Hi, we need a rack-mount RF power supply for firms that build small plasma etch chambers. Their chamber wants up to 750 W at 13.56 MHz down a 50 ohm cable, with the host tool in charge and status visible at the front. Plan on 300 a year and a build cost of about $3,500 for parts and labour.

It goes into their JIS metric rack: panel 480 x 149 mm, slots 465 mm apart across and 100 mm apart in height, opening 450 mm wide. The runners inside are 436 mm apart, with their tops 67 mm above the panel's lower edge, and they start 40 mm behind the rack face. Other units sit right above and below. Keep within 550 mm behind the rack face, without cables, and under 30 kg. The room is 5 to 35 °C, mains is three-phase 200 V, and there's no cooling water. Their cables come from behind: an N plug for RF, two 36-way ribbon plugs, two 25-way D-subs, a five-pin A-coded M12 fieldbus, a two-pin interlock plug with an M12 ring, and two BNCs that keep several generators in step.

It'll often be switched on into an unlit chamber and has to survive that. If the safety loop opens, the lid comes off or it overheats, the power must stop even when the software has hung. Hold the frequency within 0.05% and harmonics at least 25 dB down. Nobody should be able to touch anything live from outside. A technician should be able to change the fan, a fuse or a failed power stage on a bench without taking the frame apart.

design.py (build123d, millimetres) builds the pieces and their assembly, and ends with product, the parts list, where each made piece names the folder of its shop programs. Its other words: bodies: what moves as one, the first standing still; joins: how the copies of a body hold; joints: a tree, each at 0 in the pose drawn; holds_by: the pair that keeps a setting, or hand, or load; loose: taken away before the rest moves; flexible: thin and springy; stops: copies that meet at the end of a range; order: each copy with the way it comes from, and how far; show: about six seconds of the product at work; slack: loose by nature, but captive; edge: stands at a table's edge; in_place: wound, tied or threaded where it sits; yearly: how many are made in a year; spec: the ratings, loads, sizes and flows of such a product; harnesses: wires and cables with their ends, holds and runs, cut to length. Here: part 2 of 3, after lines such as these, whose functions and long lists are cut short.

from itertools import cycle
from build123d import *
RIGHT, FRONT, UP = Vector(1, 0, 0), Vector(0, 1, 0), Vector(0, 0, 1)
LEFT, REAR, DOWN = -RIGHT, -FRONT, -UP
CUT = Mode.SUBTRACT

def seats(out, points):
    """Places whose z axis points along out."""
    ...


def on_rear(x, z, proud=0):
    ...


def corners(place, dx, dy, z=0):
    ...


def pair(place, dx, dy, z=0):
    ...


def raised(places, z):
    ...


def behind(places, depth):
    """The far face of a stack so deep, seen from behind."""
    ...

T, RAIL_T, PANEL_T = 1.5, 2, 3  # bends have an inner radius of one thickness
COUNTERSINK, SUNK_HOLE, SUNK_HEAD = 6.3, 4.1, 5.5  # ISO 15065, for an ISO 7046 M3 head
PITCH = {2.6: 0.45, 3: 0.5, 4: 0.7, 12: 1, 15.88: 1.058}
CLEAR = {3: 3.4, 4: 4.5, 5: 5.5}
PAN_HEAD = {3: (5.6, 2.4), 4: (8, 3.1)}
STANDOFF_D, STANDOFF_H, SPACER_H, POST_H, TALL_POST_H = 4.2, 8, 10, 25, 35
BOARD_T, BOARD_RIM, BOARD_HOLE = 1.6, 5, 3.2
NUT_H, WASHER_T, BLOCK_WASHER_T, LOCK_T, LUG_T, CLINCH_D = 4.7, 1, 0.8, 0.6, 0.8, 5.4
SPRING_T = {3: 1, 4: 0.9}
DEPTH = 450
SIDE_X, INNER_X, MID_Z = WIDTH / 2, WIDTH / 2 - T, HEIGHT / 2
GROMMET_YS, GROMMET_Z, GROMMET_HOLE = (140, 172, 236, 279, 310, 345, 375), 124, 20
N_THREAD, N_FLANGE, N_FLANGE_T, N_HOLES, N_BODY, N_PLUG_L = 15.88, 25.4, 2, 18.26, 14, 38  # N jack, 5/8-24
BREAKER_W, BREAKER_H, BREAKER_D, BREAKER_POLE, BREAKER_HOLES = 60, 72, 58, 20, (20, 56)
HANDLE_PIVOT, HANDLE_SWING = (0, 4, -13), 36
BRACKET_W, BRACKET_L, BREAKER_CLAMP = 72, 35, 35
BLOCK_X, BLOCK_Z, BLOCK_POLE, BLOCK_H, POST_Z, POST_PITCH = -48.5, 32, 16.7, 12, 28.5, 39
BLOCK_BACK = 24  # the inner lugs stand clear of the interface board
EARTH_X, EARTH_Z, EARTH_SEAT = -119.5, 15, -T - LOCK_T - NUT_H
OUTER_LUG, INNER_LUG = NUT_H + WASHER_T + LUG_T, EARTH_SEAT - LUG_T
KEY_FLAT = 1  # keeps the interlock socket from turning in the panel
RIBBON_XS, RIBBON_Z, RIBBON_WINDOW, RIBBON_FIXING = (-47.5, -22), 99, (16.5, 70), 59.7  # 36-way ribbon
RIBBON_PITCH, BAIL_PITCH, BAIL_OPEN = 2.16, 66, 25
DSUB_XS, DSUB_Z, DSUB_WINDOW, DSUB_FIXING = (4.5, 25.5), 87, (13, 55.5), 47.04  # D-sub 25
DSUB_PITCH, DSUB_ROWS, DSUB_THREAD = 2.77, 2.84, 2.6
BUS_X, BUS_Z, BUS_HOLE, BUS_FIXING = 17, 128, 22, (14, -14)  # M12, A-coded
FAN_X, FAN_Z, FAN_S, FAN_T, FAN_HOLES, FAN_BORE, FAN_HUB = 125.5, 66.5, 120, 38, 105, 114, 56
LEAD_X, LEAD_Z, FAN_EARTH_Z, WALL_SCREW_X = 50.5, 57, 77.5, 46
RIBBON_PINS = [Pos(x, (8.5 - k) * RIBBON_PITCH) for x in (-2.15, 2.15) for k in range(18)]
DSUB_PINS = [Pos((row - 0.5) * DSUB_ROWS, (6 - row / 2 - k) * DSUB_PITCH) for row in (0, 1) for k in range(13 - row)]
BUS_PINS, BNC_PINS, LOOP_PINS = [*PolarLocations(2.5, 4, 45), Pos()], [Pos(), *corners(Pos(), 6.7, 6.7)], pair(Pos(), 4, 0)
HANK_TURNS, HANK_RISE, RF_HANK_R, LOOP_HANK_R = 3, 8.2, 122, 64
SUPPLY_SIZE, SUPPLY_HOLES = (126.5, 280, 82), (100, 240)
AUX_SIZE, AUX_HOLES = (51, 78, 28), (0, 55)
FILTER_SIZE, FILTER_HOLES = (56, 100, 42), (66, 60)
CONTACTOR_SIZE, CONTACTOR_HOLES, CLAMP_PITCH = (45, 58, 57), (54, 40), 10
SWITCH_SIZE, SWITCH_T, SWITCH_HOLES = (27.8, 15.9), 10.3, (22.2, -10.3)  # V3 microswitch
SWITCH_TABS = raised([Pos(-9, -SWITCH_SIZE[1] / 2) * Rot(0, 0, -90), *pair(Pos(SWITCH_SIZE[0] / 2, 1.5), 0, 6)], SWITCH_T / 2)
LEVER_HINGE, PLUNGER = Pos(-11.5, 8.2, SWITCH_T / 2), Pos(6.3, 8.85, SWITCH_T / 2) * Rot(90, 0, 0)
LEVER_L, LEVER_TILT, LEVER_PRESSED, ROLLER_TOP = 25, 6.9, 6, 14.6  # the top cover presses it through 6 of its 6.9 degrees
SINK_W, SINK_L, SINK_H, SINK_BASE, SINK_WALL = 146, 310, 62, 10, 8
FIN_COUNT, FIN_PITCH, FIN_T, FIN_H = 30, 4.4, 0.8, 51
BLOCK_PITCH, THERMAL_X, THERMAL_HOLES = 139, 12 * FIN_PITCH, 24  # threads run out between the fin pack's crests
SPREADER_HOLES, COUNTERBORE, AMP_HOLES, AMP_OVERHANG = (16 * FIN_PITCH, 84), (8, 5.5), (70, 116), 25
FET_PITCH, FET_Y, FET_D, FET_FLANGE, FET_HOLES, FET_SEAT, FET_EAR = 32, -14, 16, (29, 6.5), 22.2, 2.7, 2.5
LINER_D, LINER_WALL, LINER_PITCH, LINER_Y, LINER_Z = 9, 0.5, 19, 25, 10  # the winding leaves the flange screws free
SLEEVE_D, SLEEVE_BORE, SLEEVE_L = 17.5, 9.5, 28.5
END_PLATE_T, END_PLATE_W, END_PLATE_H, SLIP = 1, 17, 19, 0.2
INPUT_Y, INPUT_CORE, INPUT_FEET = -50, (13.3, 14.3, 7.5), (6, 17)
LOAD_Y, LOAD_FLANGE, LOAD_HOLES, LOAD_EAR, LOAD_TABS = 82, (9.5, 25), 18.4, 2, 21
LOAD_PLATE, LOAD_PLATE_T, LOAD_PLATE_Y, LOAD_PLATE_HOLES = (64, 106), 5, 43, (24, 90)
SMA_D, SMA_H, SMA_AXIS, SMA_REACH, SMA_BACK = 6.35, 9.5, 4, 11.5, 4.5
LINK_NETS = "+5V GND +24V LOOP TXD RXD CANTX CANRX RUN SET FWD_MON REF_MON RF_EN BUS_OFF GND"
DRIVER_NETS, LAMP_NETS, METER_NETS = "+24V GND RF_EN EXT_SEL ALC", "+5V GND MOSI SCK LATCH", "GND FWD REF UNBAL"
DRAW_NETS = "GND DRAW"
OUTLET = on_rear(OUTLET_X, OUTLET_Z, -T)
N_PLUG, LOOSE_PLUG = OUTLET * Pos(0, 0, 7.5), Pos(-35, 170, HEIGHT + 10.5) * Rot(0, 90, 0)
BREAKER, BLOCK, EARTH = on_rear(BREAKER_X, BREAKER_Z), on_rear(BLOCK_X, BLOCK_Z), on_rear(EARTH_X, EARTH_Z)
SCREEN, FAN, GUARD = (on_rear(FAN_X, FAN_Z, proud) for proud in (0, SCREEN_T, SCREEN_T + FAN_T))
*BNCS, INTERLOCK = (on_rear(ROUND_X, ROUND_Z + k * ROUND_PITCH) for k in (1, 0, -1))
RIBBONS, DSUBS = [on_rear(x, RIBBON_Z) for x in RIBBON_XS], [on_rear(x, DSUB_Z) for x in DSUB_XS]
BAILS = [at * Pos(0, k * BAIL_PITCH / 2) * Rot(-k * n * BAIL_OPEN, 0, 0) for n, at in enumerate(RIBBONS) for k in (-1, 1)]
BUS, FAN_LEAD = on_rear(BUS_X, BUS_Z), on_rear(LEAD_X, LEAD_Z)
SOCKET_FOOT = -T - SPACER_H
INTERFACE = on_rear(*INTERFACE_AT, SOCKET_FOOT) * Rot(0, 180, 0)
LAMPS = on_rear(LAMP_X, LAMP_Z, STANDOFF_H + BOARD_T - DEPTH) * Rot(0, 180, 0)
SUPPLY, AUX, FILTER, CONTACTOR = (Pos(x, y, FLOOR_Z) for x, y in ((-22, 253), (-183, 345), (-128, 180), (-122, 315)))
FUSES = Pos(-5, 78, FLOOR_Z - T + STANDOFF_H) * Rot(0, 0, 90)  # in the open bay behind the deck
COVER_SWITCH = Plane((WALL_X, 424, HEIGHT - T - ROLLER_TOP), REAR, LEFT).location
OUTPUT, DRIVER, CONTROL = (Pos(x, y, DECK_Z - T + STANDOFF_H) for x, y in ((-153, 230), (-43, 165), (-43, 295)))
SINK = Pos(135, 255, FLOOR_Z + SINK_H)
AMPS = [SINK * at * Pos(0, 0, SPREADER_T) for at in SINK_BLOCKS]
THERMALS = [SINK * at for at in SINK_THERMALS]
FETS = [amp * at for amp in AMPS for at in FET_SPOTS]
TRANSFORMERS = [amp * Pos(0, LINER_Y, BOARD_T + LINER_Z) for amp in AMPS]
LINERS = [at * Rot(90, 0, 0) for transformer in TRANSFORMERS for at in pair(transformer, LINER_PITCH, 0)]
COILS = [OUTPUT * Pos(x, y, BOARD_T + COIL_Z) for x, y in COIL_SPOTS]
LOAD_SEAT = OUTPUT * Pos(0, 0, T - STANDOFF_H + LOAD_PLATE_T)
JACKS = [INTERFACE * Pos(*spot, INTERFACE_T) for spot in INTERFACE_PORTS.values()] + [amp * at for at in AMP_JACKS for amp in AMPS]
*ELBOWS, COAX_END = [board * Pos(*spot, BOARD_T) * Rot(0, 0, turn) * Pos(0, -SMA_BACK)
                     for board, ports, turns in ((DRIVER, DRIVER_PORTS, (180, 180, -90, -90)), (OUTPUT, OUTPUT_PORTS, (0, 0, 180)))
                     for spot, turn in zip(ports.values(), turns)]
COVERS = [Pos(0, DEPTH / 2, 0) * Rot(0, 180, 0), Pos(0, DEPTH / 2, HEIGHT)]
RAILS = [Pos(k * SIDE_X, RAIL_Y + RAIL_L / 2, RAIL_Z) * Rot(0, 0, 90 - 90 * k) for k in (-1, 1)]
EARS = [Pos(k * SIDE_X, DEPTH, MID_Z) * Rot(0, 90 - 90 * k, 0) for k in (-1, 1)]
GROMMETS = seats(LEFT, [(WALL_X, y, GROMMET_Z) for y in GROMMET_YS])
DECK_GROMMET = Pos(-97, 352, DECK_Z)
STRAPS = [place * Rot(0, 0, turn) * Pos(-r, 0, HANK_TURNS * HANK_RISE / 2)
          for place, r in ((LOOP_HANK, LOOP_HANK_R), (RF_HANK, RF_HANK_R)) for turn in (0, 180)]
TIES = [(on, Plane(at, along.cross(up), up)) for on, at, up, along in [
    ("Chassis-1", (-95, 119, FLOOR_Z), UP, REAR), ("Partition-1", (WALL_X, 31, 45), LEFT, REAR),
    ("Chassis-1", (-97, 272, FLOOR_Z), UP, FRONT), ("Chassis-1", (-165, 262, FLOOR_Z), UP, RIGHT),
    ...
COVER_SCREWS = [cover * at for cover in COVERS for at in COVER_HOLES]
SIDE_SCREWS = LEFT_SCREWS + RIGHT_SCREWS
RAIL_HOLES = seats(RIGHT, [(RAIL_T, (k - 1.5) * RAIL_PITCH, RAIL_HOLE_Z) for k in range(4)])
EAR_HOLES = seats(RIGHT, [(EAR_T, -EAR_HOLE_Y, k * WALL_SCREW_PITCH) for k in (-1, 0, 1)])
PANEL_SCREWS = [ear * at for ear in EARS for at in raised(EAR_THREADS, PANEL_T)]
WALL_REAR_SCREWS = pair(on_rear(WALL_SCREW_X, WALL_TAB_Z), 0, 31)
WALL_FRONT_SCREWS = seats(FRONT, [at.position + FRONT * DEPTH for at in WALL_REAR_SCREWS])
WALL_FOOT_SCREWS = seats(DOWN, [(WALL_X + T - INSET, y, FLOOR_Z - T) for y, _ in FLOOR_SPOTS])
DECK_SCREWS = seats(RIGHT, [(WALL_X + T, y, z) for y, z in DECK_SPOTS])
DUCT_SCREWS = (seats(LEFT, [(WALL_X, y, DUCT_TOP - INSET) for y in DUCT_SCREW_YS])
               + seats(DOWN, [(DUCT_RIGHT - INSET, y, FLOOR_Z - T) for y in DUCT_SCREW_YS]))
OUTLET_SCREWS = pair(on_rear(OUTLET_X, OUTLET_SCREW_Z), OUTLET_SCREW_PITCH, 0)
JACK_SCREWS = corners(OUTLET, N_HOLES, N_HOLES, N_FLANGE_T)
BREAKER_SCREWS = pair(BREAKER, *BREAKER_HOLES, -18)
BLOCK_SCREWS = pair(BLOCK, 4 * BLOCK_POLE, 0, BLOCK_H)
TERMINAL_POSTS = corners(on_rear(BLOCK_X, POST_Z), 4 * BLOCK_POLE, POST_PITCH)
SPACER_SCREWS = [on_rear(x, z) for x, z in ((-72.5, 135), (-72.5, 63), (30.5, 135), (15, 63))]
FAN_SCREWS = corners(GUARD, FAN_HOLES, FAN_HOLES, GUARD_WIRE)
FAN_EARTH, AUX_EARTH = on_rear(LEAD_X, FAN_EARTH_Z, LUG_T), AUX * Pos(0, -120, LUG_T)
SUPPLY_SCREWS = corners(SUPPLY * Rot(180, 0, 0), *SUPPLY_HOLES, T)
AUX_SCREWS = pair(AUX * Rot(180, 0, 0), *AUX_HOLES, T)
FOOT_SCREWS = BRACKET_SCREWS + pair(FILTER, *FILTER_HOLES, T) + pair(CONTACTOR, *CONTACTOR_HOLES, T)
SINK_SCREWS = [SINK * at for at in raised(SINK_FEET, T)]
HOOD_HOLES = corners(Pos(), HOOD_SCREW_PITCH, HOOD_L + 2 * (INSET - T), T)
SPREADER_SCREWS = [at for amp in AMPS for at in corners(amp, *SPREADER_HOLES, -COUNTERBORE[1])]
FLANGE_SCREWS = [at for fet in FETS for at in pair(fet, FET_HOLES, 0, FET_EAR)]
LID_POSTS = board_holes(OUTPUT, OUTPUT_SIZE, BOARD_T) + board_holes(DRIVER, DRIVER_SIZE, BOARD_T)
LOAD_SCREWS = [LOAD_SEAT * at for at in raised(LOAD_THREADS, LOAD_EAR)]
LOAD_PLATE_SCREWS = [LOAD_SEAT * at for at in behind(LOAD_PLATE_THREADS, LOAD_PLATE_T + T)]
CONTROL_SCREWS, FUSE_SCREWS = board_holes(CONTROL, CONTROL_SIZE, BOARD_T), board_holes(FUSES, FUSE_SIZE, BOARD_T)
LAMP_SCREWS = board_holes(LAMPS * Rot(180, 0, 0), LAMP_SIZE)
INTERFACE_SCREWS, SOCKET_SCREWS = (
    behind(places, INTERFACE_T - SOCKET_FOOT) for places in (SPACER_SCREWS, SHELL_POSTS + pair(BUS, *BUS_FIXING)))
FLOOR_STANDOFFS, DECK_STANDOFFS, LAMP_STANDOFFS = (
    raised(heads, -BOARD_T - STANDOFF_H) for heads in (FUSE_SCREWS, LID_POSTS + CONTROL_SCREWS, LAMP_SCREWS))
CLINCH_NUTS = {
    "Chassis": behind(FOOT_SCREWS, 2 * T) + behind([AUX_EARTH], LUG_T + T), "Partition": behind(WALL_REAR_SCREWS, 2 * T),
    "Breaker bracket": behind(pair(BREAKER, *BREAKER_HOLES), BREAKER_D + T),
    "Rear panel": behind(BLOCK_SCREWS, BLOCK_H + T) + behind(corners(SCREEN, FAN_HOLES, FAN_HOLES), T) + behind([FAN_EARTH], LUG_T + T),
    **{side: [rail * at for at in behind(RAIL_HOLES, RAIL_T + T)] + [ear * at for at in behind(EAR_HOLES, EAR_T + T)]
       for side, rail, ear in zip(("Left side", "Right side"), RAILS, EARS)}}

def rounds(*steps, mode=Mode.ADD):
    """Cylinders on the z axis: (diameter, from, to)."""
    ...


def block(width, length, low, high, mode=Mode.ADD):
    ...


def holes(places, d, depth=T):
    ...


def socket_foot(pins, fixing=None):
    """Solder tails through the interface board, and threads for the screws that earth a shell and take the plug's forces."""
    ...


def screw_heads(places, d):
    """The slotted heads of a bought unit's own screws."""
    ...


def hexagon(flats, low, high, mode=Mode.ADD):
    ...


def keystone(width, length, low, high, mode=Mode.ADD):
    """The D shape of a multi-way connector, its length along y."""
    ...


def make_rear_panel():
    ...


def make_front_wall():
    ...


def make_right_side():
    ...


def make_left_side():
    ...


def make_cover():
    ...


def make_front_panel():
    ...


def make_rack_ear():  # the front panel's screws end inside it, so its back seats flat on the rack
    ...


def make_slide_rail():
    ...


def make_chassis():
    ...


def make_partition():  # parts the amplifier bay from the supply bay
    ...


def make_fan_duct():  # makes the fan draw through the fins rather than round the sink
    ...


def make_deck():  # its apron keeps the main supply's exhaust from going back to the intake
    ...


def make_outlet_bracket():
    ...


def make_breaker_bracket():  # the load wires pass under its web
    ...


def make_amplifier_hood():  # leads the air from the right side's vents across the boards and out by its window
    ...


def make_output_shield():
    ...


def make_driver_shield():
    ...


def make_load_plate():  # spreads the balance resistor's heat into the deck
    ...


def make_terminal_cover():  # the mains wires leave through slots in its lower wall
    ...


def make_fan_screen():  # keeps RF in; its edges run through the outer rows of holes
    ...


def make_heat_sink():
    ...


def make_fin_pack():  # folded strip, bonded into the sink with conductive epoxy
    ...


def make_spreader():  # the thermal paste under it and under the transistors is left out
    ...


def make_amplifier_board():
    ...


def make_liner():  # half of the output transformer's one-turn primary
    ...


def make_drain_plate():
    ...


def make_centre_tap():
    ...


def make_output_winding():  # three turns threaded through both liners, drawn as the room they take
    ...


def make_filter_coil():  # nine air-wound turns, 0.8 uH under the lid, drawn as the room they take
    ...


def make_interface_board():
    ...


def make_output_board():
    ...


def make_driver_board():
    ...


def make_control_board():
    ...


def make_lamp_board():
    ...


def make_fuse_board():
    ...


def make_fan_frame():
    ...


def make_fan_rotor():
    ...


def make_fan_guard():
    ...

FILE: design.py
# Bought: what stands in the connector face; sockets have z = 0 on the panel
def make_breaker():
    with BuildPart() as case:
        block(BREAKER_W, BREAKER_H, -BREAKER_D, -7)
        block(BREAKER_W, 37.5, -7, 2)
        with Locations(*[Pos(HANDLE_PIVOT) * Rot(k * HANDLE_SWING / 2, 0, 0) for k in (-1, 0, 1)]):
            block(9, 7, 0, 20, CUT)
        with Locations(HANDLE_PIVOT):
            Cylinder(13.1, 9, rotation=(0, 90, 0), mode=CUT)
        holes([Pos(-11, -12.5, 2)], 4, 1.5)  # trip button
        holes(pair(Pos(), *BREAKER_HOLES, -7), 9, 11)
        holes(pair(Pos(), *BREAKER_HOLES), CLEAR[4], BREAKER_D)
        with GridLocations(BREAKER_POLE, BREAKER_H, 3, 2):
            block(9, 4, -BREAKER_CLAMP - 4, -BREAKER_CLAMP + 4, CUT)  # wire clamps
    return case.part


def make_breaker_handle():
    with BuildPart() as handle:
        Cylinder(13, 8.6, rotation=(0, 90, 0))
        block(8.6, 7, 0, 26)
        fillet(handle.edges().group_by(Axis.Z)[-1], 1)
    return handle.part


def make_terminal_block():
    with BuildPart() as body:
        with Locations((0, -3)):
            block(79, 24, 0, BLOCK_H)
        with Locations((0, -5)), GridLocations(BLOCK_POLE, 0, 4, 1):
            block(2.2, 28, 0, BLOCK_H + 5)  # barriers
        with GridLocations(BLOCK_POLE, 0, 3, 1):
            rounds((11.5, 2 - BLOCK_BACK, 0))
            Hole(4.25)
        with Locations((0, -10.5)), GridLocations(BLOCK_POLE, 0, 5, 1):
            rounds((2.5, BLOCK_H - 3, BLOCK_H), mode=CUT)
        holes(pair(Pos(), 4 * BLOCK_POLE, 0, BLOCK_H), CLEAR[4], BLOCK_H)
    return body.part


def make_terminal_inserts():  # inside they end in studs, whose nuts take a torque wrench from above
    with BuildPart() as pole:
        rounds((8.5, -BLOCK_BACK, BLOCK_H + 0.5), (4, -BLOCK_BACK - 6, -BLOCK_BACK))
        hexagon(7, -BLOCK_BACK - LUG_T - 3.2, -BLOCK_BACK - LUG_T)
        rounds((4, 2.5, BLOCK_H + 0.5), mode=CUT)
    with BuildPart() as inserts, GridLocations(BLOCK_POLE, 0, 3, 1):
        add(pole.part)
    return inserts.part


def make_n_jack():
    with BuildPart() as jack:
        with BuildSketch():
            RectangleRounded(N_FLANGE, N_FLANGE, 2)
        extrude(amount=N_FLANGE_T)
        rounds((N_BODY, -6, 18.5), (N_THREAD, 7, 17), (7, -14, -6))
        rounds((8.05, 9.3, 18.5), mode=CUT)
        rounds((3.04, 9.3, 14.5))
        holes([Pos(0, 0, 14.5)], 1.65, 5)
        holes(corners(Pos(), N_HOLES, N_HOLES, N_FLANGE_T), 3.2, N_FLANGE_T)
    return jack.part


def make_n_plug():
    with BuildPart() as plug:
        rounds((21, 0, 16), (16, 16, 19), (19, 19, N_PLUG_L))
        chamfer(plug.edges().filter_by(GeomType.CIRCLE).filter_by(lambda e: e.radius > 9), 0.8)
        rounds((N_THREAD, 0, 11), (8.4, N_PLUG_L - 1, N_PLUG_L), mode=CUT)
        with GridLocations(20, 0, 2, 1):
            block(3, 19, N_PLUG_L - 6, N_PLUG_L, CUT)  # spanner flats
        with PolarLocations(10.5, 36, start_angle=5):
            block(0.6, 0.7, 4, 12, CUT)  # knurl of the coupling ring
        with Locations((0, 0, N_PLUG_L - 7)):
            Torus(9.5, 0.4, mode=CUT)  # joint of the clamp nut
    return plug.part


def make_bnc_jack():
    with BuildPart() as jack:
        rounds((12.5, SOCKET_FOOT, 1), (9.6, 1, 14))
        holes([Pos(0, 0, 14)], 8.3, 8)
        socket_foot(BNC_PINS)
    return jack.part


def make_dust_cap():
    with BuildPart() as cap:
        rounds((13, 2, 15))
        fillet(cap.edges().group_by(Axis.Z)[-1], 1.5)
        rounds((14.5, 2, 3.5))
        rounds((9.6, 2, 14), mode=CUT)
    return cap.part


def make_interlock_socket():
    with BuildPart() as socket:
        rounds((15, SOCKET_FOOT, -T), (12, -T, 8))
        with Locations((0, -6)):
            block(12, 2 * KEY_FLAT, -T, 8, CUT)
        holes([Pos(0, 0, 8)], 8.6, 7)
        socket_foot(LOOP_PINS)
    return socket.part


def make_interlock_plug():
    with BuildPart() as plug:
        rounds((17, 2.5, 11), (13, 11, 26), (10, 26, 32))
        chamfer(plug.edges().filter_by(GeomType.CIRCLE).filter_by(lambda e: e.radius > 8), 1)
        block(4, 17, 27, 31)  # cable clamp
        screw_heads(seats(LEFT, [(-2, k * 6.8, 29) for k in (-1, 1)]), 3.2)
        rounds((12, 1, 8), mode=CUT)
    return plug.part


def make_fieldbus_socket():
    with BuildPart() as socket:
        rounds((19, SOCKET_FOOT, -1), (15, -1, 2), (12, 2, 12))
        block(20, 20, SOCKET_FOOT, SOCKET_FOOT + 4)
        holes([Pos(0, 0, 12)], 9, 9)
        with Locations(*BUS_PINS):
            rounds((1, 3, 10))
        socket_foot(BUS_PINS, BUS_FIXING)
    return socket.part


def make_ribbon_shell():
    with BuildPart() as shell:
        with BuildSketch(Plane.XY.offset(-2.5)):
            RectangleRounded(15, 68.5, 3)
        extrude(amount=1)
        keystone(12.5, 50, -1.5, 5)
        keystone(10.5, 48, -2.5, 5, CUT)
        with GridLocations(0, RIBBON_FIXING, 1, 2):
            rounds((5.5, SOCKET_FOOT, -2.5), (4.5, -2.5, 0.5))
            with PolarLocations(0, 2, angular_range=180):
                block(0.7, 2.8, -0.7, 0.5, CUT)
        socket_foot([], (0, RIBBON_FIXING))
        with GridLocations(0, BAIL_PITCH, 1, 2):
            block(10.5, 2.5, -1.5, 1.5)  # eyes of the bails
            Cylinder(0.75, 10.5, rotation=(0, 90, 0), mode=CUT)
    return shell.part


def make_bail():
    half = [(2, 0), (6, 0), (6, 5), (2.5, 7), (6, 17)]
    with BuildPart() as bail:
        with BuildLine(Plane.XZ):
            FilletPolyline(*half, *[(-x, z) for x, z in half[::-1]], radius=1)
        with BuildSketch(Plane.YZ.offset(2)):
            Circle(0.45)
        sweep()
    return bail.part


def make_ribbon_insert():
    with BuildPart() as insert:
        keystone(10.5, 48, SOCKET_FOOT, 5)
        block(3.5, 41, -2, 5, CUT)
        with GridLocations(0, RIBBON_PITCH, 1, 18):
            block(5.5, 1.1, -2, 5, CUT)
        socket_foot(RIBBON_PINS)
    return insert.part


def make_ribbon_plug():
    with BuildPart() as plug:
        with BuildSketch(Plane.YZ):
            Polygon((-26.5, -1), (26.5, -1), (26.5, 20), (12, 33), (-12, 33), (-26.5, 20), align=None)
        extrude(amount=7.5, both=True)
        fillet(plug.edges().filter_by(lambda e: e.center().Z > 0), 2.5)
        block(7, 68, 4.9, 5.9)  # ears under the bails
        rounds((14, 33, 42))
        block(5, 24, 35, 41)  # cable clamp
        screw_heads(seats(LEFT, [(-2.5, k * 9.5, 38) for k in (-1, 1)]), 4.5)
        keystone(12.5, 50, -1, 5, CUT)
    return plug.part


def make_dsub_shell():
    with BuildPart() as shell:
        block(12.5, 53, -2.5, -1.5)
        keystone(8.4, 40, -1.5, 4.5)
        keystone(7.2, 38.6, -2.5, 4.5, CUT)
        with GridLocations(0, DSUB_FIXING, 1, 2):
            rounds((5.2, SOCKET_FOOT, 4))
        holes(pair(Pos(), 0, DSUB_FIXING, 4), DSUB_THREAD, 6)
        socket_foot([], (0, DSUB_FIXING))
    return shell.part


def make_dsub_insert():
    with BuildPart() as insert:
        keystone(7.2, 38.6, SOCKET_FOOT, 4.5)
        holes(raised(DSUB_PINS, 4.5), 1.2, 5)
        socket_foot(DSUB_PINS)
    return insert.part


def make_dsub_plug():
    with BuildPart() as hood:
        block(16, 54, 4, 22)
        block(16, 39, 22, 48)
        chamfer(hood.edges().filter_by(Axis.Z), 1)
        keystone(9.4, 41, -1, 4)
        keystone(8.5, 40.1, -1, 4.6, CUT)
        holes(pair(Pos(), 0, DSUB_FIXING, 22), 3, 18)
        holes([Pos(0, 0, 48)], 12, 1)
        with Locations((0, -19.5, 35), (0, 19.5, 35), (0, -27, 13), (0, 27, 13)):
            Box(0.3, 0.6, 26, mode=CUT)  # seam of its halves
        block(0.3, 39, 47.7, 48, CUT)
        screw_heads(seats(LEFT, [(-8, k * 12, 38) for k in (-1, 1)]), 4.5)
    return hood.part


def make_thumb_screw():
    with BuildPart() as screw:
        rounds((DSUB_THREAD, -22, 0), (4.5, 0, 24))
        block(0.7, 5, 23, 24, CUT)
    return screw.part


def make_grommet(hole, bore):
    with BuildPart() as grommet:
        rounds((hole + 3, 0, 2), (hole + 3, -T - 2, -T))
        fillet(grommet.edges().filter_by(GeomType.CIRCLE), 0.7)
        rounds((hole, -T, 0))
        Hole(bore / 2)
    return grommet.part


# Bought: inside
def make_main_supply():
    width, length, height = SUPPLY_SIZE
    with BuildPart() as supply:
        block(width, length, 0, height)
        holes(seats(REAR, [(k * 31, -length / 2, height / 2) for k in (-1, 1)]), 56, 2)  # its fans
        with Locations((0, length / 2)):
            with GridLocations(8, 0, 14, 1):
                block(4, 4, 48, 76, CUT)  # air inlet
            block(110, 24, 20, 40)  # wire clamps
        holes(corners(Rot(180, 0, 0), *SUPPLY_HOLES), 4, 8)
    return supply.part


def make_aux_supply():
    width, length, height = AUX_SIZE
    with BuildPart() as supply:
        block(width, length, 0, height)
        with Locations((0, -length / 2)):
            block(44, 20, 4, 20)  # wire clamps
        with GridLocations(0, 8, 1, 8):
            block(36, 3, height - 1, height, CUT)
        holes(pair(Rot(180, 0, 0), *AUX_HOLES), 3, 5.5)
    return supply.part


def footed_unit(size, fixing, shoulder):
    """A case with wire clamps under a shoulder at both ends, on a foot with two screw holes."""
    width, length, height = size
    with BuildPart() as unit:
        block(fixing[0] + 9, fixing[1] + 12, 0, T)
        block(width, length, 0, shoulder)
        block(width, length - 24, shoulder, height)
        with GridLocations(CLAMP_PITCH, length - 12, 4, 2):
            rounds((6, shoulder - 3, shoulder), mode=CUT)
        holes(pair(Pos(), *fixing, T), CLEAR[4])
    return unit.part


def make_line_filter():
    return footed_unit(FILTER_SIZE, FILTER_HOLES, 32)


def make_contactor():
    return footed_unit(CONTACTOR_SIZE, CONTACTOR_HOLES, 48)


def make_mosfet():
    lead_z = FET_SEAT + BOARD_T
    with BuildPart() as mosfet:
        with BuildSketch():
            SlotOverall(*FET_FLANGE)
        extrude(amount=FET_EAR)
        rounds((FET_D, 0, 7))
        with PolarLocations(0, 2, start_angle=45, angular_range=180):
            block(28, 5.8, lead_z, lead_z + 0.15)
        holes(pair(Pos(), FET_HOLES, 0, FET_EAR), 3.2, FET_EAR)
    return mosfet.part


def make_thermal_switch():
    with BuildPart() as switch:
        with BuildSketch():
            SlotCenterToCenter(THERMAL_HOLES, 8, rotation=90)
        extrude(amount=LUG_T)
        rounds((17, 0, 2), (15, 2, 11))
        with GridLocations(12, 0, 2, 1):
            block(0.8, 6.3, 11, 20)
        holes(pair(Pos(), 0, THERMAL_HOLES, LUG_T), CLEAR[3])
    return switch.part


def make_cover_switch():
    with BuildPart() as switch:
        block(*SWITCH_SIZE, 0, SWITCH_T)
        with Locations(LEVER_HINGE):
            with Locations((0, 0, -3.95), (0, 0, 3.95)):
                Box(3, 2, 2.4)
            Cylinder(0.8, SWITCH_T - 2, mode=CUT)
        with Locations(PLUNGER):
            Cylinder(2, 14, mode=CUT)
        with Locations(*SWITCH_TABS):
            Box(16, 0.5, 4.8)  # common, normally open and normally closed tabs
        holes(pair(Pos(), *SWITCH_HOLES, SWITCH_T), 3.1, SWITCH_T)
    return switch.part


def make_switch_lever():
    with BuildPart() as lever:
        with Locations(LEVER_HINGE * Rot(0, 0, LEVER_TILT)):
            Cylinder(0.7, SWITCH_T - 2.2)
            with Locations((LEVER_L / 2, 0.65)):
                Box(LEVER_L, 0.5, 4.4)
            with Locations((LEVER_L, 3.6)):
                Box(3, 3.2, 4.4, align=(Align.CENTER, Align.MAX, Align.CENTER))
                Cylinder(2.4, 3.2)  # roller
        with Locations(PLUNGER):
            Cylinder(1.5, 4)
    return lever.part


def make_balance_resistor():
    tab_z = STANDOFF_H - T - LOAD_PLATE_T + BOARD_T
    with BuildPart() as resistor:
        block(*LOAD_FLANGE, 0, LOAD_EAR)
        block(LOAD_FLANGE[0], LOAD_FLANGE[0], LOAD_EAR, 4.5)
        block(LOAD_TABS, 3, tab_z, tab_z + 0.15)
        holes(pair(Pos(), 0, LOAD_HOLES, LOAD_EAR), 3.2, LOAD_EAR)
    return resistor.part


def make_input_transformer():
    width, length, height = INPUT_CORE
    with BuildPart() as transformer:
        with BuildSketch(Plane.XZ), Locations((0, height / 2)):
            SlotOverall(width, height)
        extrude(amount=length / 2, both=True)
        with GridLocations(*INPUT_FEET, 2, 2):
            block(2, 3, 0, height / 2 + 1)  # ends of its windings
    return transformer.part


def make_ferrite_sleeve():
    with BuildPart() as sleeve:
        Cylinder(SLEEVE_D / 2, SLEEVE_L)
        Hole(SLEEVE_BORE / 2)
    return sleeve.part


def make_sma_jack():
    with BuildPart() as jack:
        block(7, 7, 0, 2)
        rounds((SMA_D, 2, SMA_H))
        holes([Pos(0, 0, SMA_H)], 4.6, 2)
    return jack.part


def make_sma_elbow():
    with BuildPart() as elbow:
        block(7, 7, 0, 2 * SMA_AXIS)
        with Locations(*seats(FRONT, [(0, 0, SMA_AXIS)])):
            rounds((SMA_D, 0, SMA_REACH))
            rounds((4.6, SMA_REACH - 2, SMA_REACH), mode=CUT)
    return elbow.part


def make_coax_terminal():
    with BuildPart() as terminal:
        block(8, 8, 0, 2 * SMA_AXIS)
        with Locations(*seats(FRONT, [(0, 0, SMA_AXIS)])):
            rounds((6, 0, SMA_REACH))  # sleeve for the braid
    return terminal.part


def make_strap():  # holds the turns of a coiled cable together
    with BuildPart() as strap:
        with BuildSketch(Plane.XZ):
            SlotCenterToCenter(HANK_TURNS * HANK_RISE, HANK_RISE + 2.2, rotation=90)
            SlotCenterToCenter(HANK_TURNS * HANK_RISE, HANK_RISE, rotation=90, mode=CUT)
        extrude(amount=2, both=True)
    return strap.part


def make_tie_mount():
    with BuildPart() as mount:
        block(19, 19, 0, 1.5)
        block(8, 9, 1.5, 4.5)
        block(8, 5, 1.5, 3.3, CUT)
    return mount.part


# Bought: fasteners
def make_pan_screw(m, length):
    head, high = PAN_HEAD[m]
    with BuildPart() as screw:
        rounds((head, 0, high), (m, -length, 0))
        fillet(screw.edges().group_by(Axis.Z)[-1], high / 2)
        with PolarLocations(0, 2, angular_range=180):
            block(m, m / 4, high / 3, high, CUT)
    return screw.part


def make_sunk_screw():  # the last 0.15 of its cone, which lies in the collar's rounded mouth, is left off
    with BuildPart() as screw:
        Cone(COUNTERSINK / 2 - T, COUNTERSINK / 2, T, align=(Align.CENTER, Align.CENTER, Align.MAX))
        rounds((SUNK_HEAD, -T, 0), mode=Mode.INTERSECT)
        rounds((3, -6, 0))
        with PolarLocations(0, 2, angular_range=180):
            block(2.8, 0.7, -1, 0, CUT)
    return screw.part


def make_cap_screw():
    with BuildPart() as screw:
        rounds((7, 0, 4), (4, -14, 0))
        hexagon(3, 1.5, 4, CUT)
    return screw.part


def make_nut(m, flats, high):
    with BuildPart() as nut:
        hexagon(flats, 0, high)
        Hole(m / 2)
    return nut.part


def make_panel_nut():
    with BuildPart() as nut:
        with BuildSketch():
            RegularPolygon(7, 6, major_radius=False)
        extrude(amount=2)
        Hole(6)
    return nut.part


def make_clinch_nut():
    with BuildPart() as nut:
        rounds((7.9, 0, 2), (CLINCH_D, -0.9, 0))
        Hole(2)
    return nut.part


def make_washer(t, m=5, d=10):  # the lock washers' teeth are left off
    with BuildPart() as washer:
        rounds((d, 0, t))
        Hole((m + 0.3) / 2)
    return washer.part


def make_spring_washer(m, d):
    with BuildPart() as washer:
        rounds((d, 0, SPRING_T[m]))
        Hole((m + 0.1) / 2)
        with Locations((d / 2, 0, SPRING_T[m] / 2)):
            Box(d / 2, 0.25, 4, rotation=(30, 0, 0), mode=CUT)
    return washer.part


def make_earth_stud():
    with BuildPart() as stud:
        rounds((5, -30, 0))
    return stud.part


def make_standoff():
    with BuildPart() as standoff:
        rounds((STANDOFF_D, 0, STANDOFF_H))
        Hole(1.5)
    return standoff.part


def make_spacer():
    with BuildPart() as spacer:
        hexagon(5.5, 0, SPACER_H)
        Hole(1.5)
    return spacer.part


def make_post(high=POST_H):
    with BuildPart() as post:
        hexagon(5.5, 0, high)
        rounds((3, -6, 0))
        holes([Pos(0, 0, high)], 3, 6)
    return post.part


if __name__ == "__main__":
    sunk, cap_screw, standoff, spacer, post, nut = (
        make_sunk_screw(), make_cap_screw(), make_standoff(), make_spacer(), make_post(), make_nut(5, 8, NUT_H))
    m3x6, m3x8, m4x6, m4x8, m4x10, m4x20, m4x45 = (
        make_pan_screw(*size) for size in ((3, 6), (3, 8), (4, 6), (4, 8), (4, 10), (4, 20), (4, 45)))
    assembly = Compound(children=[
        Pos() * make_chassis(),  # Chassis-1
        Pos() * make_rear_panel(),  # Rear panel-1
        Pos() * make_front_wall(),  # Front wall-1
        Pos() * make_left_side(),  # Left side-1
        Pos() * make_right_side(),  # Right side-1
        Pos() * make_partition(),  # Partition-1
        Pos() * make_fan_duct(),  # Fan duct-1
        Pos() * make_deck(),  # Deck-1
        Pos() * make_outlet_bracket(),  # Outlet bracket-1
        Pos() * make_breaker_bracket(),  # Breaker bracket-1
        on_rear(0, MID_Z, -DEPTH - PANEL_T) * make_front_panel(),  # Front panel-1
        *[at * make_cover() for at in COVERS],  # Cover
        *[at * make_slide_rail() for at in RAILS],  # Slide rail
        *[at * make_rack_ear() for at in EARS],  # Rack ear
        SCREEN * make_fan_screen(),  # Fan screen-1
        SINK * make_heat_sink(),  # Heat sink-1
        SINK * Pos(0, 0, -SINK_BASE - FIN_H / 2) * make_fin_pack(),  # Fin pack-1
        SINK * make_amplifier_hood(),  # Amplifier hood-1
        OUTPUT * Pos(0, 0, BOARD_T + TALL_POST_H + T) * make_output_shield(),  # Output shield-1
        DRIVER * Pos(0, 0, BOARD_T + POST_H + T) * make_driver_shield(),  # Driver shield-1
        *[at * make_spreader() for at in AMPS],  # Spreader
        *[at * make_amplifier_board() for at in AMPS],  # Amplifier board
        *[at * make_mosfet() for at in FETS],  # MOSFET
        *[at * make_liner() for at in LINERS],  # Liner
        *[at * Pos(0, (LINER_D - SLEEVE_BORE) / 2) * make_ferrite_sleeve() for at in LINERS],  # Ferrite sleeve
        *[at * make_drain_plate() for at in raised(LINERS, SLEEVE_L / 2)],  # Drain plate
        *[at * Rot(90, 0, 0) * Pos(0, 0, -SLEEVE_L / 2 - END_PLATE_T) * make_centre_tap() for at in TRANSFORMERS],  # Centre tap
        *[at * make_output_winding() for at in TRANSFORMERS],  # Output winding
        *[at * Pos(0, INPUT_Y, BOARD_T) * make_input_transformer() for at in AMPS],  # Input transformer
        *[at * make_thermal_switch() for at in THERMALS],  # Thermal switch
        OUTPUT * make_output_board(),  # Output board-1
        *[at * make_filter_coil() for at in COILS],  # Filter coil
        LOAD_SEAT * make_load_plate(),  # Load plate-1
        LOAD_SEAT * Pos(0, LOAD_Y) * make_balance_resistor(),  # Balance resistor-1
        DRIVER * make_driver_board(),  # Driver board-1
        CONTROL * make_control_board(),  # Control board-1
        INTERFACE * make_interface_board(),  # Interface board-1
        LAMPS * make_lamp_board(),  # Lamp board-1
        FUSES * make_fuse_board(),  # Fuse board-1
        *[at * make_sma_jack() for at in JACKS],  # SMA jack
        *[at * make_sma_elbow() for at in ELBOWS],  # SMA elbow
        COAX_END * make_coax_terminal(),  # Coax terminal-1
        SUPPLY * make_main_supply(),  # Main supply-1
        AUX * make_aux_supply(),  # Auxiliary supply-1
        FILTER * make_line_filter(),  # Line filter-1
        CONTACTOR * make_contactor(),  # Contactor-1
        COVER_SWITCH * make_cover_switch(),  # Cover switch-1
        COVER_SWITCH * LEVER_HINGE * Rot(0, 0, -LEVER_PRESSED) * LEVER_HINGE.inverse() * make_switch_lever(),  # Switch lever-1
        BREAKER * make_breaker(),  # Breaker-1
        BREAKER * Pos(HANDLE_PIVOT) * Rot(HANDLE_SWING / 2, 0, 0) * make_breaker_handle(),  # Breaker toggle-1
        BLOCK * make_terminal_block(),  # Terminal block-1
        BLOCK * make_terminal_inserts(),  # Terminal inserts-1
        on_rear(BLOCK_X, POST_Z, POST_H + T) * make_terminal_cover(),  # Terminal cover-1
        FAN * make_fan_frame(),  # Fan frame-1
        FAN * make_fan_rotor(),  # Fan rotor-1
        GUARD * make_fan_guard(),  # Fan guard-1
        FAN_LEAD * make_grommet(12, 8),  # Fan grommet-1
        *[at * make_grommet(GROMMET_HOLE, 15) for at in GROMMETS + [DECK_GROMMET]],  # Grommet
        OUTLET * make_n_jack(),  # RF outlet-1
        *[at * make_n_plug() for at in (N_PLUG, LOOSE_PLUG)],  # RF plug
        *[at * make_bnc_jack() for at in BNCS],  # BNC jack
        *[at * make_dust_cap() for at in BNCS],  # Dust cap
        INTERLOCK * make_interlock_socket(),  # Interlock socket-1
        INTERLOCK * make_panel_nut(),  # Socket nut-1
        INTERLOCK * make_interlock_plug(),  # Interlock plug-1
        BUS * make_fieldbus_socket(),  # Fieldbus socket-1
        *[at * make_ribbon_shell() for at in RIBBONS],  # Ribbon socket
        *[at * make_ribbon_insert() for at in RIBBONS],  # Ribbon insert
        *[at * make_bail() for at in BAILS],  # Bail clip
        RIBBONS[0] * make_ribbon_plug(),  # Control plug-1
        *[at * make_dsub_shell() for at in DSUBS],  # Dsub socket
        *[at * make_dsub_insert() for at in DSUBS],  # Dsub insert
        DSUBS[1] * make_dsub_plug(),  # Serial plug-1
        *[at * make_thumb_screw() for at in pair(DSUBS[1], 0, DSUB_FIXING, 22)],  # Jack screw
        EARTH * Pos(0, 0, 15.5) * make_earth_stud(),  # Earth stud-1
        *[EARTH * Pos(0, 0, z) * nut for z in (0, EARTH_SEAT, OUTER_LUG + LOCK_T, INNER_LUG - LOCK_T - NUT_H)],  # Earth nut
        EARTH * Pos(0, 0, NUT_H) * make_washer(WASHER_T),  # Earth washer-1
        *[at * make_washer(BLOCK_WASHER_T, 4, 9) for at in BLOCK_SCREWS],  # Block washer
        *[EARTH * Pos(0, 0, z) * make_washer(LOCK_T) for z in (-T - LOCK_T, INNER_LUG - LOCK_T, OUTER_LUG)],  # Lock washer
        *[at * make_spring_washer(4, 7.6) for at in SPREADER_SCREWS + FAN_SCREWS + [FAN_EARTH, AUX_EARTH]],  # Spring washer
        *[at * make_spring_washer(3, 5.6) for at in FLANGE_SCREWS + LOAD_SCREWS],  # Flange washer
        *[at * make_clinch_nut() for places in CLINCH_NUTS.values() for at in places],  # Clinch nut
        *[at * make_nut(3, 5.5, 2.4) for at in behind(TERMINAL_POSTS, T)],  # Post nut
        *[face.location * make_tie_mount() for _, face in TIES],  # Tie mount
        *[at * make_strap() for at in STRAPS],  # Cable tie
        *[at * standoff for at in FLOOR_STANDOFFS + DECK_STANDOFFS + LAMP_STANDOFFS],  # Standoff
        *[at * spacer for at in raised(SPACER_SCREWS, SOCKET_FOOT)],  # Spacer
        *[at * post for at in TERMINAL_POSTS + LID_POSTS[4:]],  # Post
        *[at * make_post(TALL_POST_H) for at in LID_POSTS[:4]],  # Tall post
        *[at * sunk for at in COVER_SCREWS],  # Cover screw
        *[at * sunk for at in SIDE_SCREWS + WALL_FRONT_SCREWS],  # Frame screw
        *[at * m4x8 for at in PANEL_SCREWS + WALL_REAR_SCREWS],  # Panel screw
        *[rail * at * m4x6 for rail in RAILS for at in RAIL_HOLES],  # Rail screw
        *[ear * at * m4x10 for ear in EARS for at in EAR_HOLES],  # Ear screw
        *[at * m4x8 for at in SUPPLY_SCREWS + SINK_SCREWS],  # Base screw
        *[at * m4x6 for at in FOOT_SCREWS],  # Foot screw
        *[at * m4x6 for at in raised([FAN_EARTH, AUX_EARTH], SPRING_T[4])],  # Earth screw
        *[at * m3x6 for at in WALL_FOOT_SCREWS + AUX_SCREWS + DECK_SCREWS + DUCT_SCREWS + LOAD_PLATE_SCREWS],  # Chassis screw
        *[at * m3x6 for at in OUTLET_SCREWS + JACK_SCREWS + SPACER_SCREWS + raised(TERMINAL_POSTS, POST_H + T)],  # Rear screw
        *[at * m3x6 for at in FUSE_SCREWS + INTERFACE_SCREWS + LAMP_SCREWS + CONTROL_SCREWS],  # Board screw
        *[at * m3x6 for at in raised(LID_POSTS[:4], TALL_POST_H + T) + raised(LID_POSTS[4:], POST_H + T)],  # Shield screw
        *[at * m3x6 for at in SOCKET_SCREWS],  # Socket screw
        *[at * make_pan_screw(3, 14) for at in pair(COVER_SWITCH, *SWITCH_HOLES, SWITCH_T)],  # Interlock screw
        *[SINK * at * m3x8 for at in HOOD_HOLES],  # Hood screw
        *[at * m3x8 for amp in AMPS for at in corners(amp, *AMP_HOLES, BOARD_T)],  # Amplifier screw
        *[at * m3x8 for at in raised(FLANGE_SCREWS + LOAD_SCREWS, SPRING_T[3])],  # Flange screw
        *[at * m3x8 for switch in THERMALS for at in pair(switch, 0, THERMAL_HOLES, LUG_T)],  # Switch screw
        *[at * cap_screw for at in raised(SPREADER_SCREWS, SPRING_T[4])],  # Spreader screw
        *[at * m4x20 for at in raised(BLOCK_SCREWS, BLOCK_WASHER_T)],  # Block screw
        *[at * m4x45 for at in raised(FAN_SCREWS, SPRING_T[4])],  # Fan screw
        *[at * m4x45 for at in BREAKER_SCREWS],  # Breaker screw
    ])


def made(folder, material, finish):
    return {"folder": folder, "material": material, "finish": finish}


def bought(name, material, finish, grams, *threads):
    return {"bought": name, "material": material, "finish": finish, "grams": grams, "threads": list(threads)}


def thread(male, d, low, high, at=Pos()):
    x, y, _ = at.position
    return {"male": male, "d": d, "pitch": PITCH[d], "from": [x, y, low], "to": [x, y, high]}


def foot_threads(dx, dy):
    return [thread(False, 3, SOCKET_FOOT, SOCKET_FOOT + 6, at) for at in pair(Pos(), dx, dy)]


def copies(name, last, first=1):
    return [f"{name}-{k}" for k in range(first, last + 1)]


def put(names, way, travel=30):
    return {"put": [names] if isinstance(names, str) else names, "from": way, "travel": travel}


def group(name, first, *steps):
    return {"group": name, "steps": [{"put": [first]}, *steps]}


NUT_SHEETS = [sheet for sheet, places in CLINCH_NUTS.items() for _ in places]


def nutted(sheet, way, *steps):
    """A group that begins with a sheet and its clinch nuts."""
    return group(sheet, f"{sheet}-1", put([f"Clinch nut-{k}" for k, on in enumerate(NUT_SHEETS, 1) if on == sheet], way), *steps)

def block_steps(n):
    """An amplifier block is built whole, and its transformers are soldered while the board is still off the copper."""
    own = lambda name, count=2: copies(name, count * n, count * (n - 1) + 1)
    return [group(f"block {n}", f"Spreader-{n}",
                  group(f"board {n}", f"Amplifier board-{n}", put([f"SMA jack-{n + 2}", f"SMA jack-{n + 4}", f"Input transformer-{n}"], UP),
                        group(f"transformer {n}", f"Centre tap-{n}", put(own("Liner"), REAR), put(own("Ferrite sleeve"), REAR, 40),
                              put(own("Drain plate"), REAR), {"put": [f"Output winding-{n}"], "in_place": "wound"}),
                        put(f"@transformer {n}", UP)),
                  put(f"@board {n}", UP), put(own("Amplifier screw", 4) + own("MOSFET"), UP),
                  put(own("Flange washer", 4), UP), put(own("Flange screw", 4), UP)),
            put(f"@block {n}", UP)]


def socket(board, ref, n=1, **more):
    return {"board": f"{board} board-{n}", "ref": ref, **more}


def end(on, by, place, out, **more):
    return {"on": on, "by": by, "at": place.position, "out": out, **more}


def away(at, out):
    return {"by": "open", "at": at, "out": out}


def clamps(on, place, out, pitch=CLAMP_PITCH):
    return end(on, "ferrule", place, out, row=RIGHT, pitch=pitch)


def jack(n):
    return end(f"SMA jack-{n}", "SMA", JACKS[n - 1] * Pos(0, 0, SMA_H), JACKS[n - 1].z_axis.direction, amps=4, keyed="label")


def elbow(n):
    return end(f"SMA elbow-{n}", "SMA", ELBOWS[n - 1] * Pos(0, SMA_REACH, SMA_AXIS), ELBOWS[n - 1].y_axis.direction,
               amps=4, keyed="label")


def ties(*numbers):
    return {f"t{n}": {"tie": f"Tie mount-{n}", "at": face.offset(8).origin, "along": face.y_dir}
            for n, (_, face) in enumerate(TIES, 1) if n in numbers}


def wires(nets, size, colours, amps=0.1, a="a", b="b"):
    """Pin to like pin."""
    return [[net, f"{a}.{k}", f"{b}.{k}", f"{size} {colour}", amps]
            for k, (net, colour) in enumerate(zip(nets.split(), cycle(colours.split())), 1)]


def cable(kind, d, amps, a="a", b="b"):
    return [{"kind": kind, "d": d, "from": a, "to": b, "amps": amps}]


def lead(name, after, a, b, way, holds=None, wires=(), cables=(), **dress):
    """A harness without branches."""
    return {"name": name, "after": after, "ends": {"a": a, "b": b}, "holds": holds or {},
            "runs": [{"via": ["a", *way, "b"], **dress}], "wires": wires, "cables": cables}


def hank(place, r, first_strap):
    """The way round a coil of cable, and its holds: each turn passes two straps."""
    way, holds = [], {}
    for k in range(8 * HANK_TURNS + 5):
        at = place * Rot(0, 0, -45 * k) * Pos(-r, 0, HANK_RISE * (k // 8))
        if k % 4:
            way.append(at.position)
        else:
            way += [f"h{k}", round(3.16 * r)]
            holds[f"h{k}"] = {"by": f"Cable tie-{first_strap + k // 4 % 2}", "at": at.position, "along": at.y_axis.direction}
    return way[:-1], holds


# Inner wiring
REAR_OPEN, BELOW_DECK, ON_DECK = "Breaker screw-2", "Panel screw-8", "Base screw-8"
MAINS_WIRE = "AWG12"  # all that lies ahead of a fuse bears the breaker's 20 A
PHASES, EARTH_WIRE = ("L1 L2 L3", MAINS_WIRE, "red white black", 5), wires("PE", MAINS_WIRE, "green-yellow", 0)
SIGNAL, THIN_COAX = ("AWG26", "red black orange yellow blue violet grey white brown"), ("RG316 coax", 2.5)
THROUGH = dict(zip(["drive A", "draw A", "out A", "drive B", "thermal", "supply", "out B"], [at.position for at in GROMMETS]))
FILTER_IN, FILTER_OUT = (FILTER * Pos(0, k * FILTER_SIZE[1] / 2, 20) for k in (-1, 1))
CONTACTOR_IN, CONTACTOR_OUT = (CONTACTOR * Pos(-5, k * CONTACTOR_SIZE[1] / 2, 36) for k in (-1, 1))
SUPPLY_CLAMPS, AUX_CLAMPS = SUPPLY * Pos(0, SUPPLY_SIZE[1] / 2 + 12, 30), AUX * Pos(0, -AUX_SIZE[1] / 2 - 10, 12)
INNER_WIRING = [
    lead("Mains inlet", REAR_OPEN, end("Terminal inserts-1", "ring M4", BLOCK * Pos(0, 0, -BLOCK_BACK), UP, row=FRONT, after=BELOW_DECK,
                                       pins={str(k + 2): (BLOCK * Pos(k * BLOCK_POLE, 0, -BLOCK_BACK)).position for k in (-1, 0, 1)}),
         clamps("Breaker-1", BREAKER * Pos(0, BREAKER_H / 2 - 2, -BREAKER_CLAMP), UP, BREAKER_POLE),
         [100, (-54, 40, 58), (-80, 64, 64), "t5", 105, (-105, 76, 126), (-127, 62, 130), (-132, 45, 131)], ties(5), wires(*PHASES)),
    lead("Breaker to filter", REAR_OPEN, clamps("Breaker-1", BREAKER * Pos(0, 2 - BREAKER_H / 2, -BREAKER_CLAMP), DOWN, BREAKER_POLE),
         clamps("Line filter-1", FILTER_IN * Pos(-5, 0), REAR), [105, (-132, 55, 18)], wires=wires(*PHASES)),
    lead("Earth", "Earth nut-2", end("Earth stud-1", "ring M5", EARTH * Pos(0, 0, EARTH_SEAT), RIGHT + UP / 2, row=FRONT),
         clamps("Line filter-1", FILTER_IN * Pos(15, 0), REAR) | {"after": BELOW_DECK},
         [135, (-98, 22, 24), (-104, 60, 16)], wires=EARTH_WIRE),
    {"name": "Filtered mains", "after": BELOW_DECK,  # L1 and L2 each leave the filter as two like wires in one twin ferrule
     "ends": {"a": clamps("Line filter-1", FILTER_OUT * Pos(-5, 0), FRONT), "b": clamps("Contactor-1", CONTACTOR_IN, REAR),
              "fuses": socket("Fuse", "J1", out=LEFT), "fused": socket("Fuse", "J2"),
              "aux": clamps("Auxiliary supply-1", AUX_CLAMPS * Pos(-12, 0), REAR, 8)},
     "holds": {"y": {"at": (-93, 222, 26), "along": REAR}, **ties(1, 4)},
     "runs": [["a", 52, "b"], ["a", 85, (-130, 252, 34), (-108, 252, 38), "y"], ["aux", 48, "t4", 100, (-115, 256, 12), "y"],
              ["y", 110, "t1"], ["t1", 80, (-78, 86, 19), "fuses"], ["t1", 145, (-70, 101, 22), (-15, 102, 45), (8, 86, 55), "fused"]],
     "wires": wires(*PHASES) + wires("L1 L2", MAINS_WIRE, "red white", 0.3, b="fuses")
     + wires("L1_FUSED L2_FUSED", "0.5 mm2", "red white", 0.2, "fused", "aux")},
    lead("Switched mains", BELOW_DECK, clamps("Contactor-1", CONTACTOR_OUT, FRONT),
         clamps("Main supply-1", SUPPLY_CLAMPS * Pos(-38, 0), FRONT), [150, (-122, 405, 42), (-88, 432, 40)], wires=wires(*PHASES)),
    lead("Supply earth", BELOW_DECK, clamps("Line filter-1", FILTER_OUT * Pos(15, 0), FRONT),
         clamps("Main supply-1", SUPPLY_CLAMPS * Pos(-18, 0), FRONT),
         [46, "t3", 98, (-93, 320, 18), "t12", 120, (-70, 428, 26)], ties(3, 12), EARTH_WIRE),
    lead("Auxiliary earth", "Foot screw-8", end("Chassis-1", "ring M4", AUX_EARTH * Pos(0, 0, -LUG_T), FRONT, row=UP),
         clamps("Auxiliary supply-1", AUX_CLAMPS, REAR), [65, (-183, 264, 25)], wires=wires("PE", "1 mm2", "green-yellow", 0)),
    lead("Fan", BELOW_DECK, socket("Fuse", "J3", out=RIGHT),  # its ferrules pull out through the grommet
         end("Fan frame-1", "lead", FAN * Pos(-FAN_S / 2, 34, 14), LEFT + DOWN, row=FRONT),
         [65, (48, 66, 26), "t2", 95, FAN_LEAD.position, (51, -18, 70)],
         ties(2), wires("L2_FUSED L1_FUSED", "0.5 mm2", "black"), cover="sleeve"),
    lead("Fan earth", "Fan screw-4", end("Rear panel-1", "ring M4", on_rear(LEAD_X, FAN_EARTH_Z), LEFT, row=REAR),
         end("Fan frame-1", "lead", FAN * Pos(0.5 - FAN_S / 2, 4, 7), LEFT),  # a lug under the fan's own earth screw
         [60, (37, -5, 86), (48, -6, 92), (58, -7, 84)], wires=wires("PE", "0.5 mm2", "green-yellow", 0), cover="sleeve"),
    {"name": "Control power", "after": ON_DECK,
     "ends": {"a": socket("Control", "J1"), "b": clamps("Auxiliary supply-1", AUX_CLAMPS * Pos(12, 0), REAR, 8) | {"after": BELOW_DECK},
              "coil": clamps("Contactor-1", CONTACTOR * Pos(0, 0, CONTACTOR_SIZE[2]), UP) | {"after": BELOW_DECK}},
     "holds": {"y": {"at": (-110, 340, 82), "along": RIGHT + FRONT}},
     "runs": [["b", 135, (-165, 278, 35), (-150, 300, 72), "y"], ["coil", 35, "y"],
              ["y", 95, DECK_GROMMET.position, (-88, 344, 132), "a"]],
     "wires": wires("+24V GND", "AWG22", "red black", 0.8) + [
         ["COIL", "a.3", "coil.1", "AWG22 orange", 0.13], ["COIL_RET", "a.4", "coil.2", "AWG22 blue", 0.13]]},
    *[lead(f"Supply {name}", ON_DECK, socket("Amplifier", "J3", n), clamps("Main supply-1", SUPPLY_CLAMPS * Pos(x, 0), FRONT), way,
           wires=wires("+40V GND", "AWG12", "red black", 15.1)) for name, n, x, way in [
        ("A", 1, 18, [355, (76, 225, 133), (72, 320, 133), THROUGH["supply"] + REAR * 3.5, (22, 362, 128), (8, 415, 105), (-4, 428, 55)]),
        ("B", 2, 42, [205, THROUGH["supply"] + FRONT * 3.5, (36, 365, 130), (36, 415, 105), (20, 428, 55)])]],
    *[lead(f"Draw {name}", ON_DECK, socket("Amplifier", "J4", n), socket("Control", f"J{n + 8}", keyed="label"), way,
           wires=wires(f"{DRAW_NETS}>DRAW_{name}", "AWG26", "black blue"), cover="twisted") for name, n, way in [
        ("A", 1, [180, THROUGH["draw A"], (28, 200, 128), (12, 262, 130)]),
        ("B", 2, [105, THROUGH["thermal"] + DOWN * 3.5, (22, 302, 128)])]],
    {"name": "Cover interlock", "after": ON_DECK,
     "ends": {"a": socket("Control", "J8", keyed="label"),
              **{name: end("Cover switch-1", "spade 4.8", COVER_SWITCH * tab * Pos(1, 0), (COVER_SWITCH * tab).x_axis.direction)
                 for name, tab in zip(("common", "make"), SWITCH_TABS)}},
     "holds": {"y": {"at": (8, 362, 139), "along": RIGHT + FRONT}},
     "runs": [["a", 50, "y"], ["y", 70, (40, 372, 140), "make"], ["y", 135, (22, 400, 130), (26, 425, 100), (42, 432, 90), "common"]],
     "wires": [["LOOP", "a.1", "common.1", "AWG22 yellow", 0.13], ["SHUT", "make.1", "a.2", "AWG22 yellow", 0.13]]},
    {"name": "Thermal switches", "after": ON_DECK,
     "ends": {"a": socket("Control", "J6", keyed="label"),
              **{f"s{n}": end(f"Thermal switch-{n}", "spade 6.3", at * Pos(0, 0, 13), UP, row=RIGHT, pitch=12)
                 for n, at in enumerate(THERMALS, 1)}},
     "holds": {"y": {"at": (155, 305, 122), "along": RIGHT}, **ties(11)},
     "runs": [["a", 165, (20, 313, 130), THROUGH["thermal"], "y"], ["y", 50, "s2"],
              ["y", 100, (188, 275, 105), "t11", 95, (188, 190, 112), "s1"]],
     "wires": [[net, a, b, "AWG22 yellow", 0.13]
               for net, a, b in [("SHUT", "a.1", "s1.1"), ("COOL", "s1.2", "s2.1"), ("COIL", "s2.2", "a.2")]]},
    lead("Interface", ON_DECK, socket("Interface", "J1"), socket("Control", "J2"),
         [125, "t8", 88, "t9", 130, (25, 228, 106), (-10, 235, 122), (-20, 247, 138)], ties(8, 9), wires(LINK_NETS, *SIGNAL)),
    lead("Driver", ON_DECK, socket("Driver", "J1"), socket("Control", "J3"), [65, (-54, 232, 118), (-55, 247, 132)],
         wires=wires(DRIVER_NETS, *SIGNAL, 0.6)),
    lead("Lamps", ON_DECK, socket("Lamp", "J1"), socket("Control", "J4"), [145, (-85, 390, 125), (-45, 348, 134)],
         wires=wires(LAMP_NETS, *SIGNAL)),
    lead("Coupler", ON_DECK, socket("Output", "J4"), socket("Control", "J5"), [130, (-98, 175, 108), (-96, 225, 112), (-83, 248, 130)],
         wires=wires(METER_NETS, *SIGNAL), cover="twisted"),
    *[lead(name, ON_DECK, elbow(n), jack(n), way, cables=cable(*THIN_COAX, 0.3)) for n, (name, way) in enumerate([
        ("External in", [65]), ("External out", [75]), ("Drive A", [76, THROUGH["drive A"]]),
        ("Drive B", [150, (37, 208, 116), (35, 255, 122), THROUGH["drive B"]])], 1)],
    {"name": "Block outputs", "after": ON_DECK,
     "ends": {"A": jack(5), "B": jack(6), "sumA": elbow(5), "sumB": elbow(6)},
     "holds": ties(6, 7, 10),
     "runs": [["A", 135, THROUGH["out A"], (40, 260, 112), "t10", 80, "t6"], ["B", 95, THROUGH["out B"], "t6"], ["t6", 90, "t7"],
              ["t7", 65, "sumA"], ["t7", 110, (-150, 384, 109), "sumB"]],
     "cables": cable(*THIN_COAX, 2.8, "A", "sumA") + cable(*THIN_COAX, 2.8, "B", "sumB")},
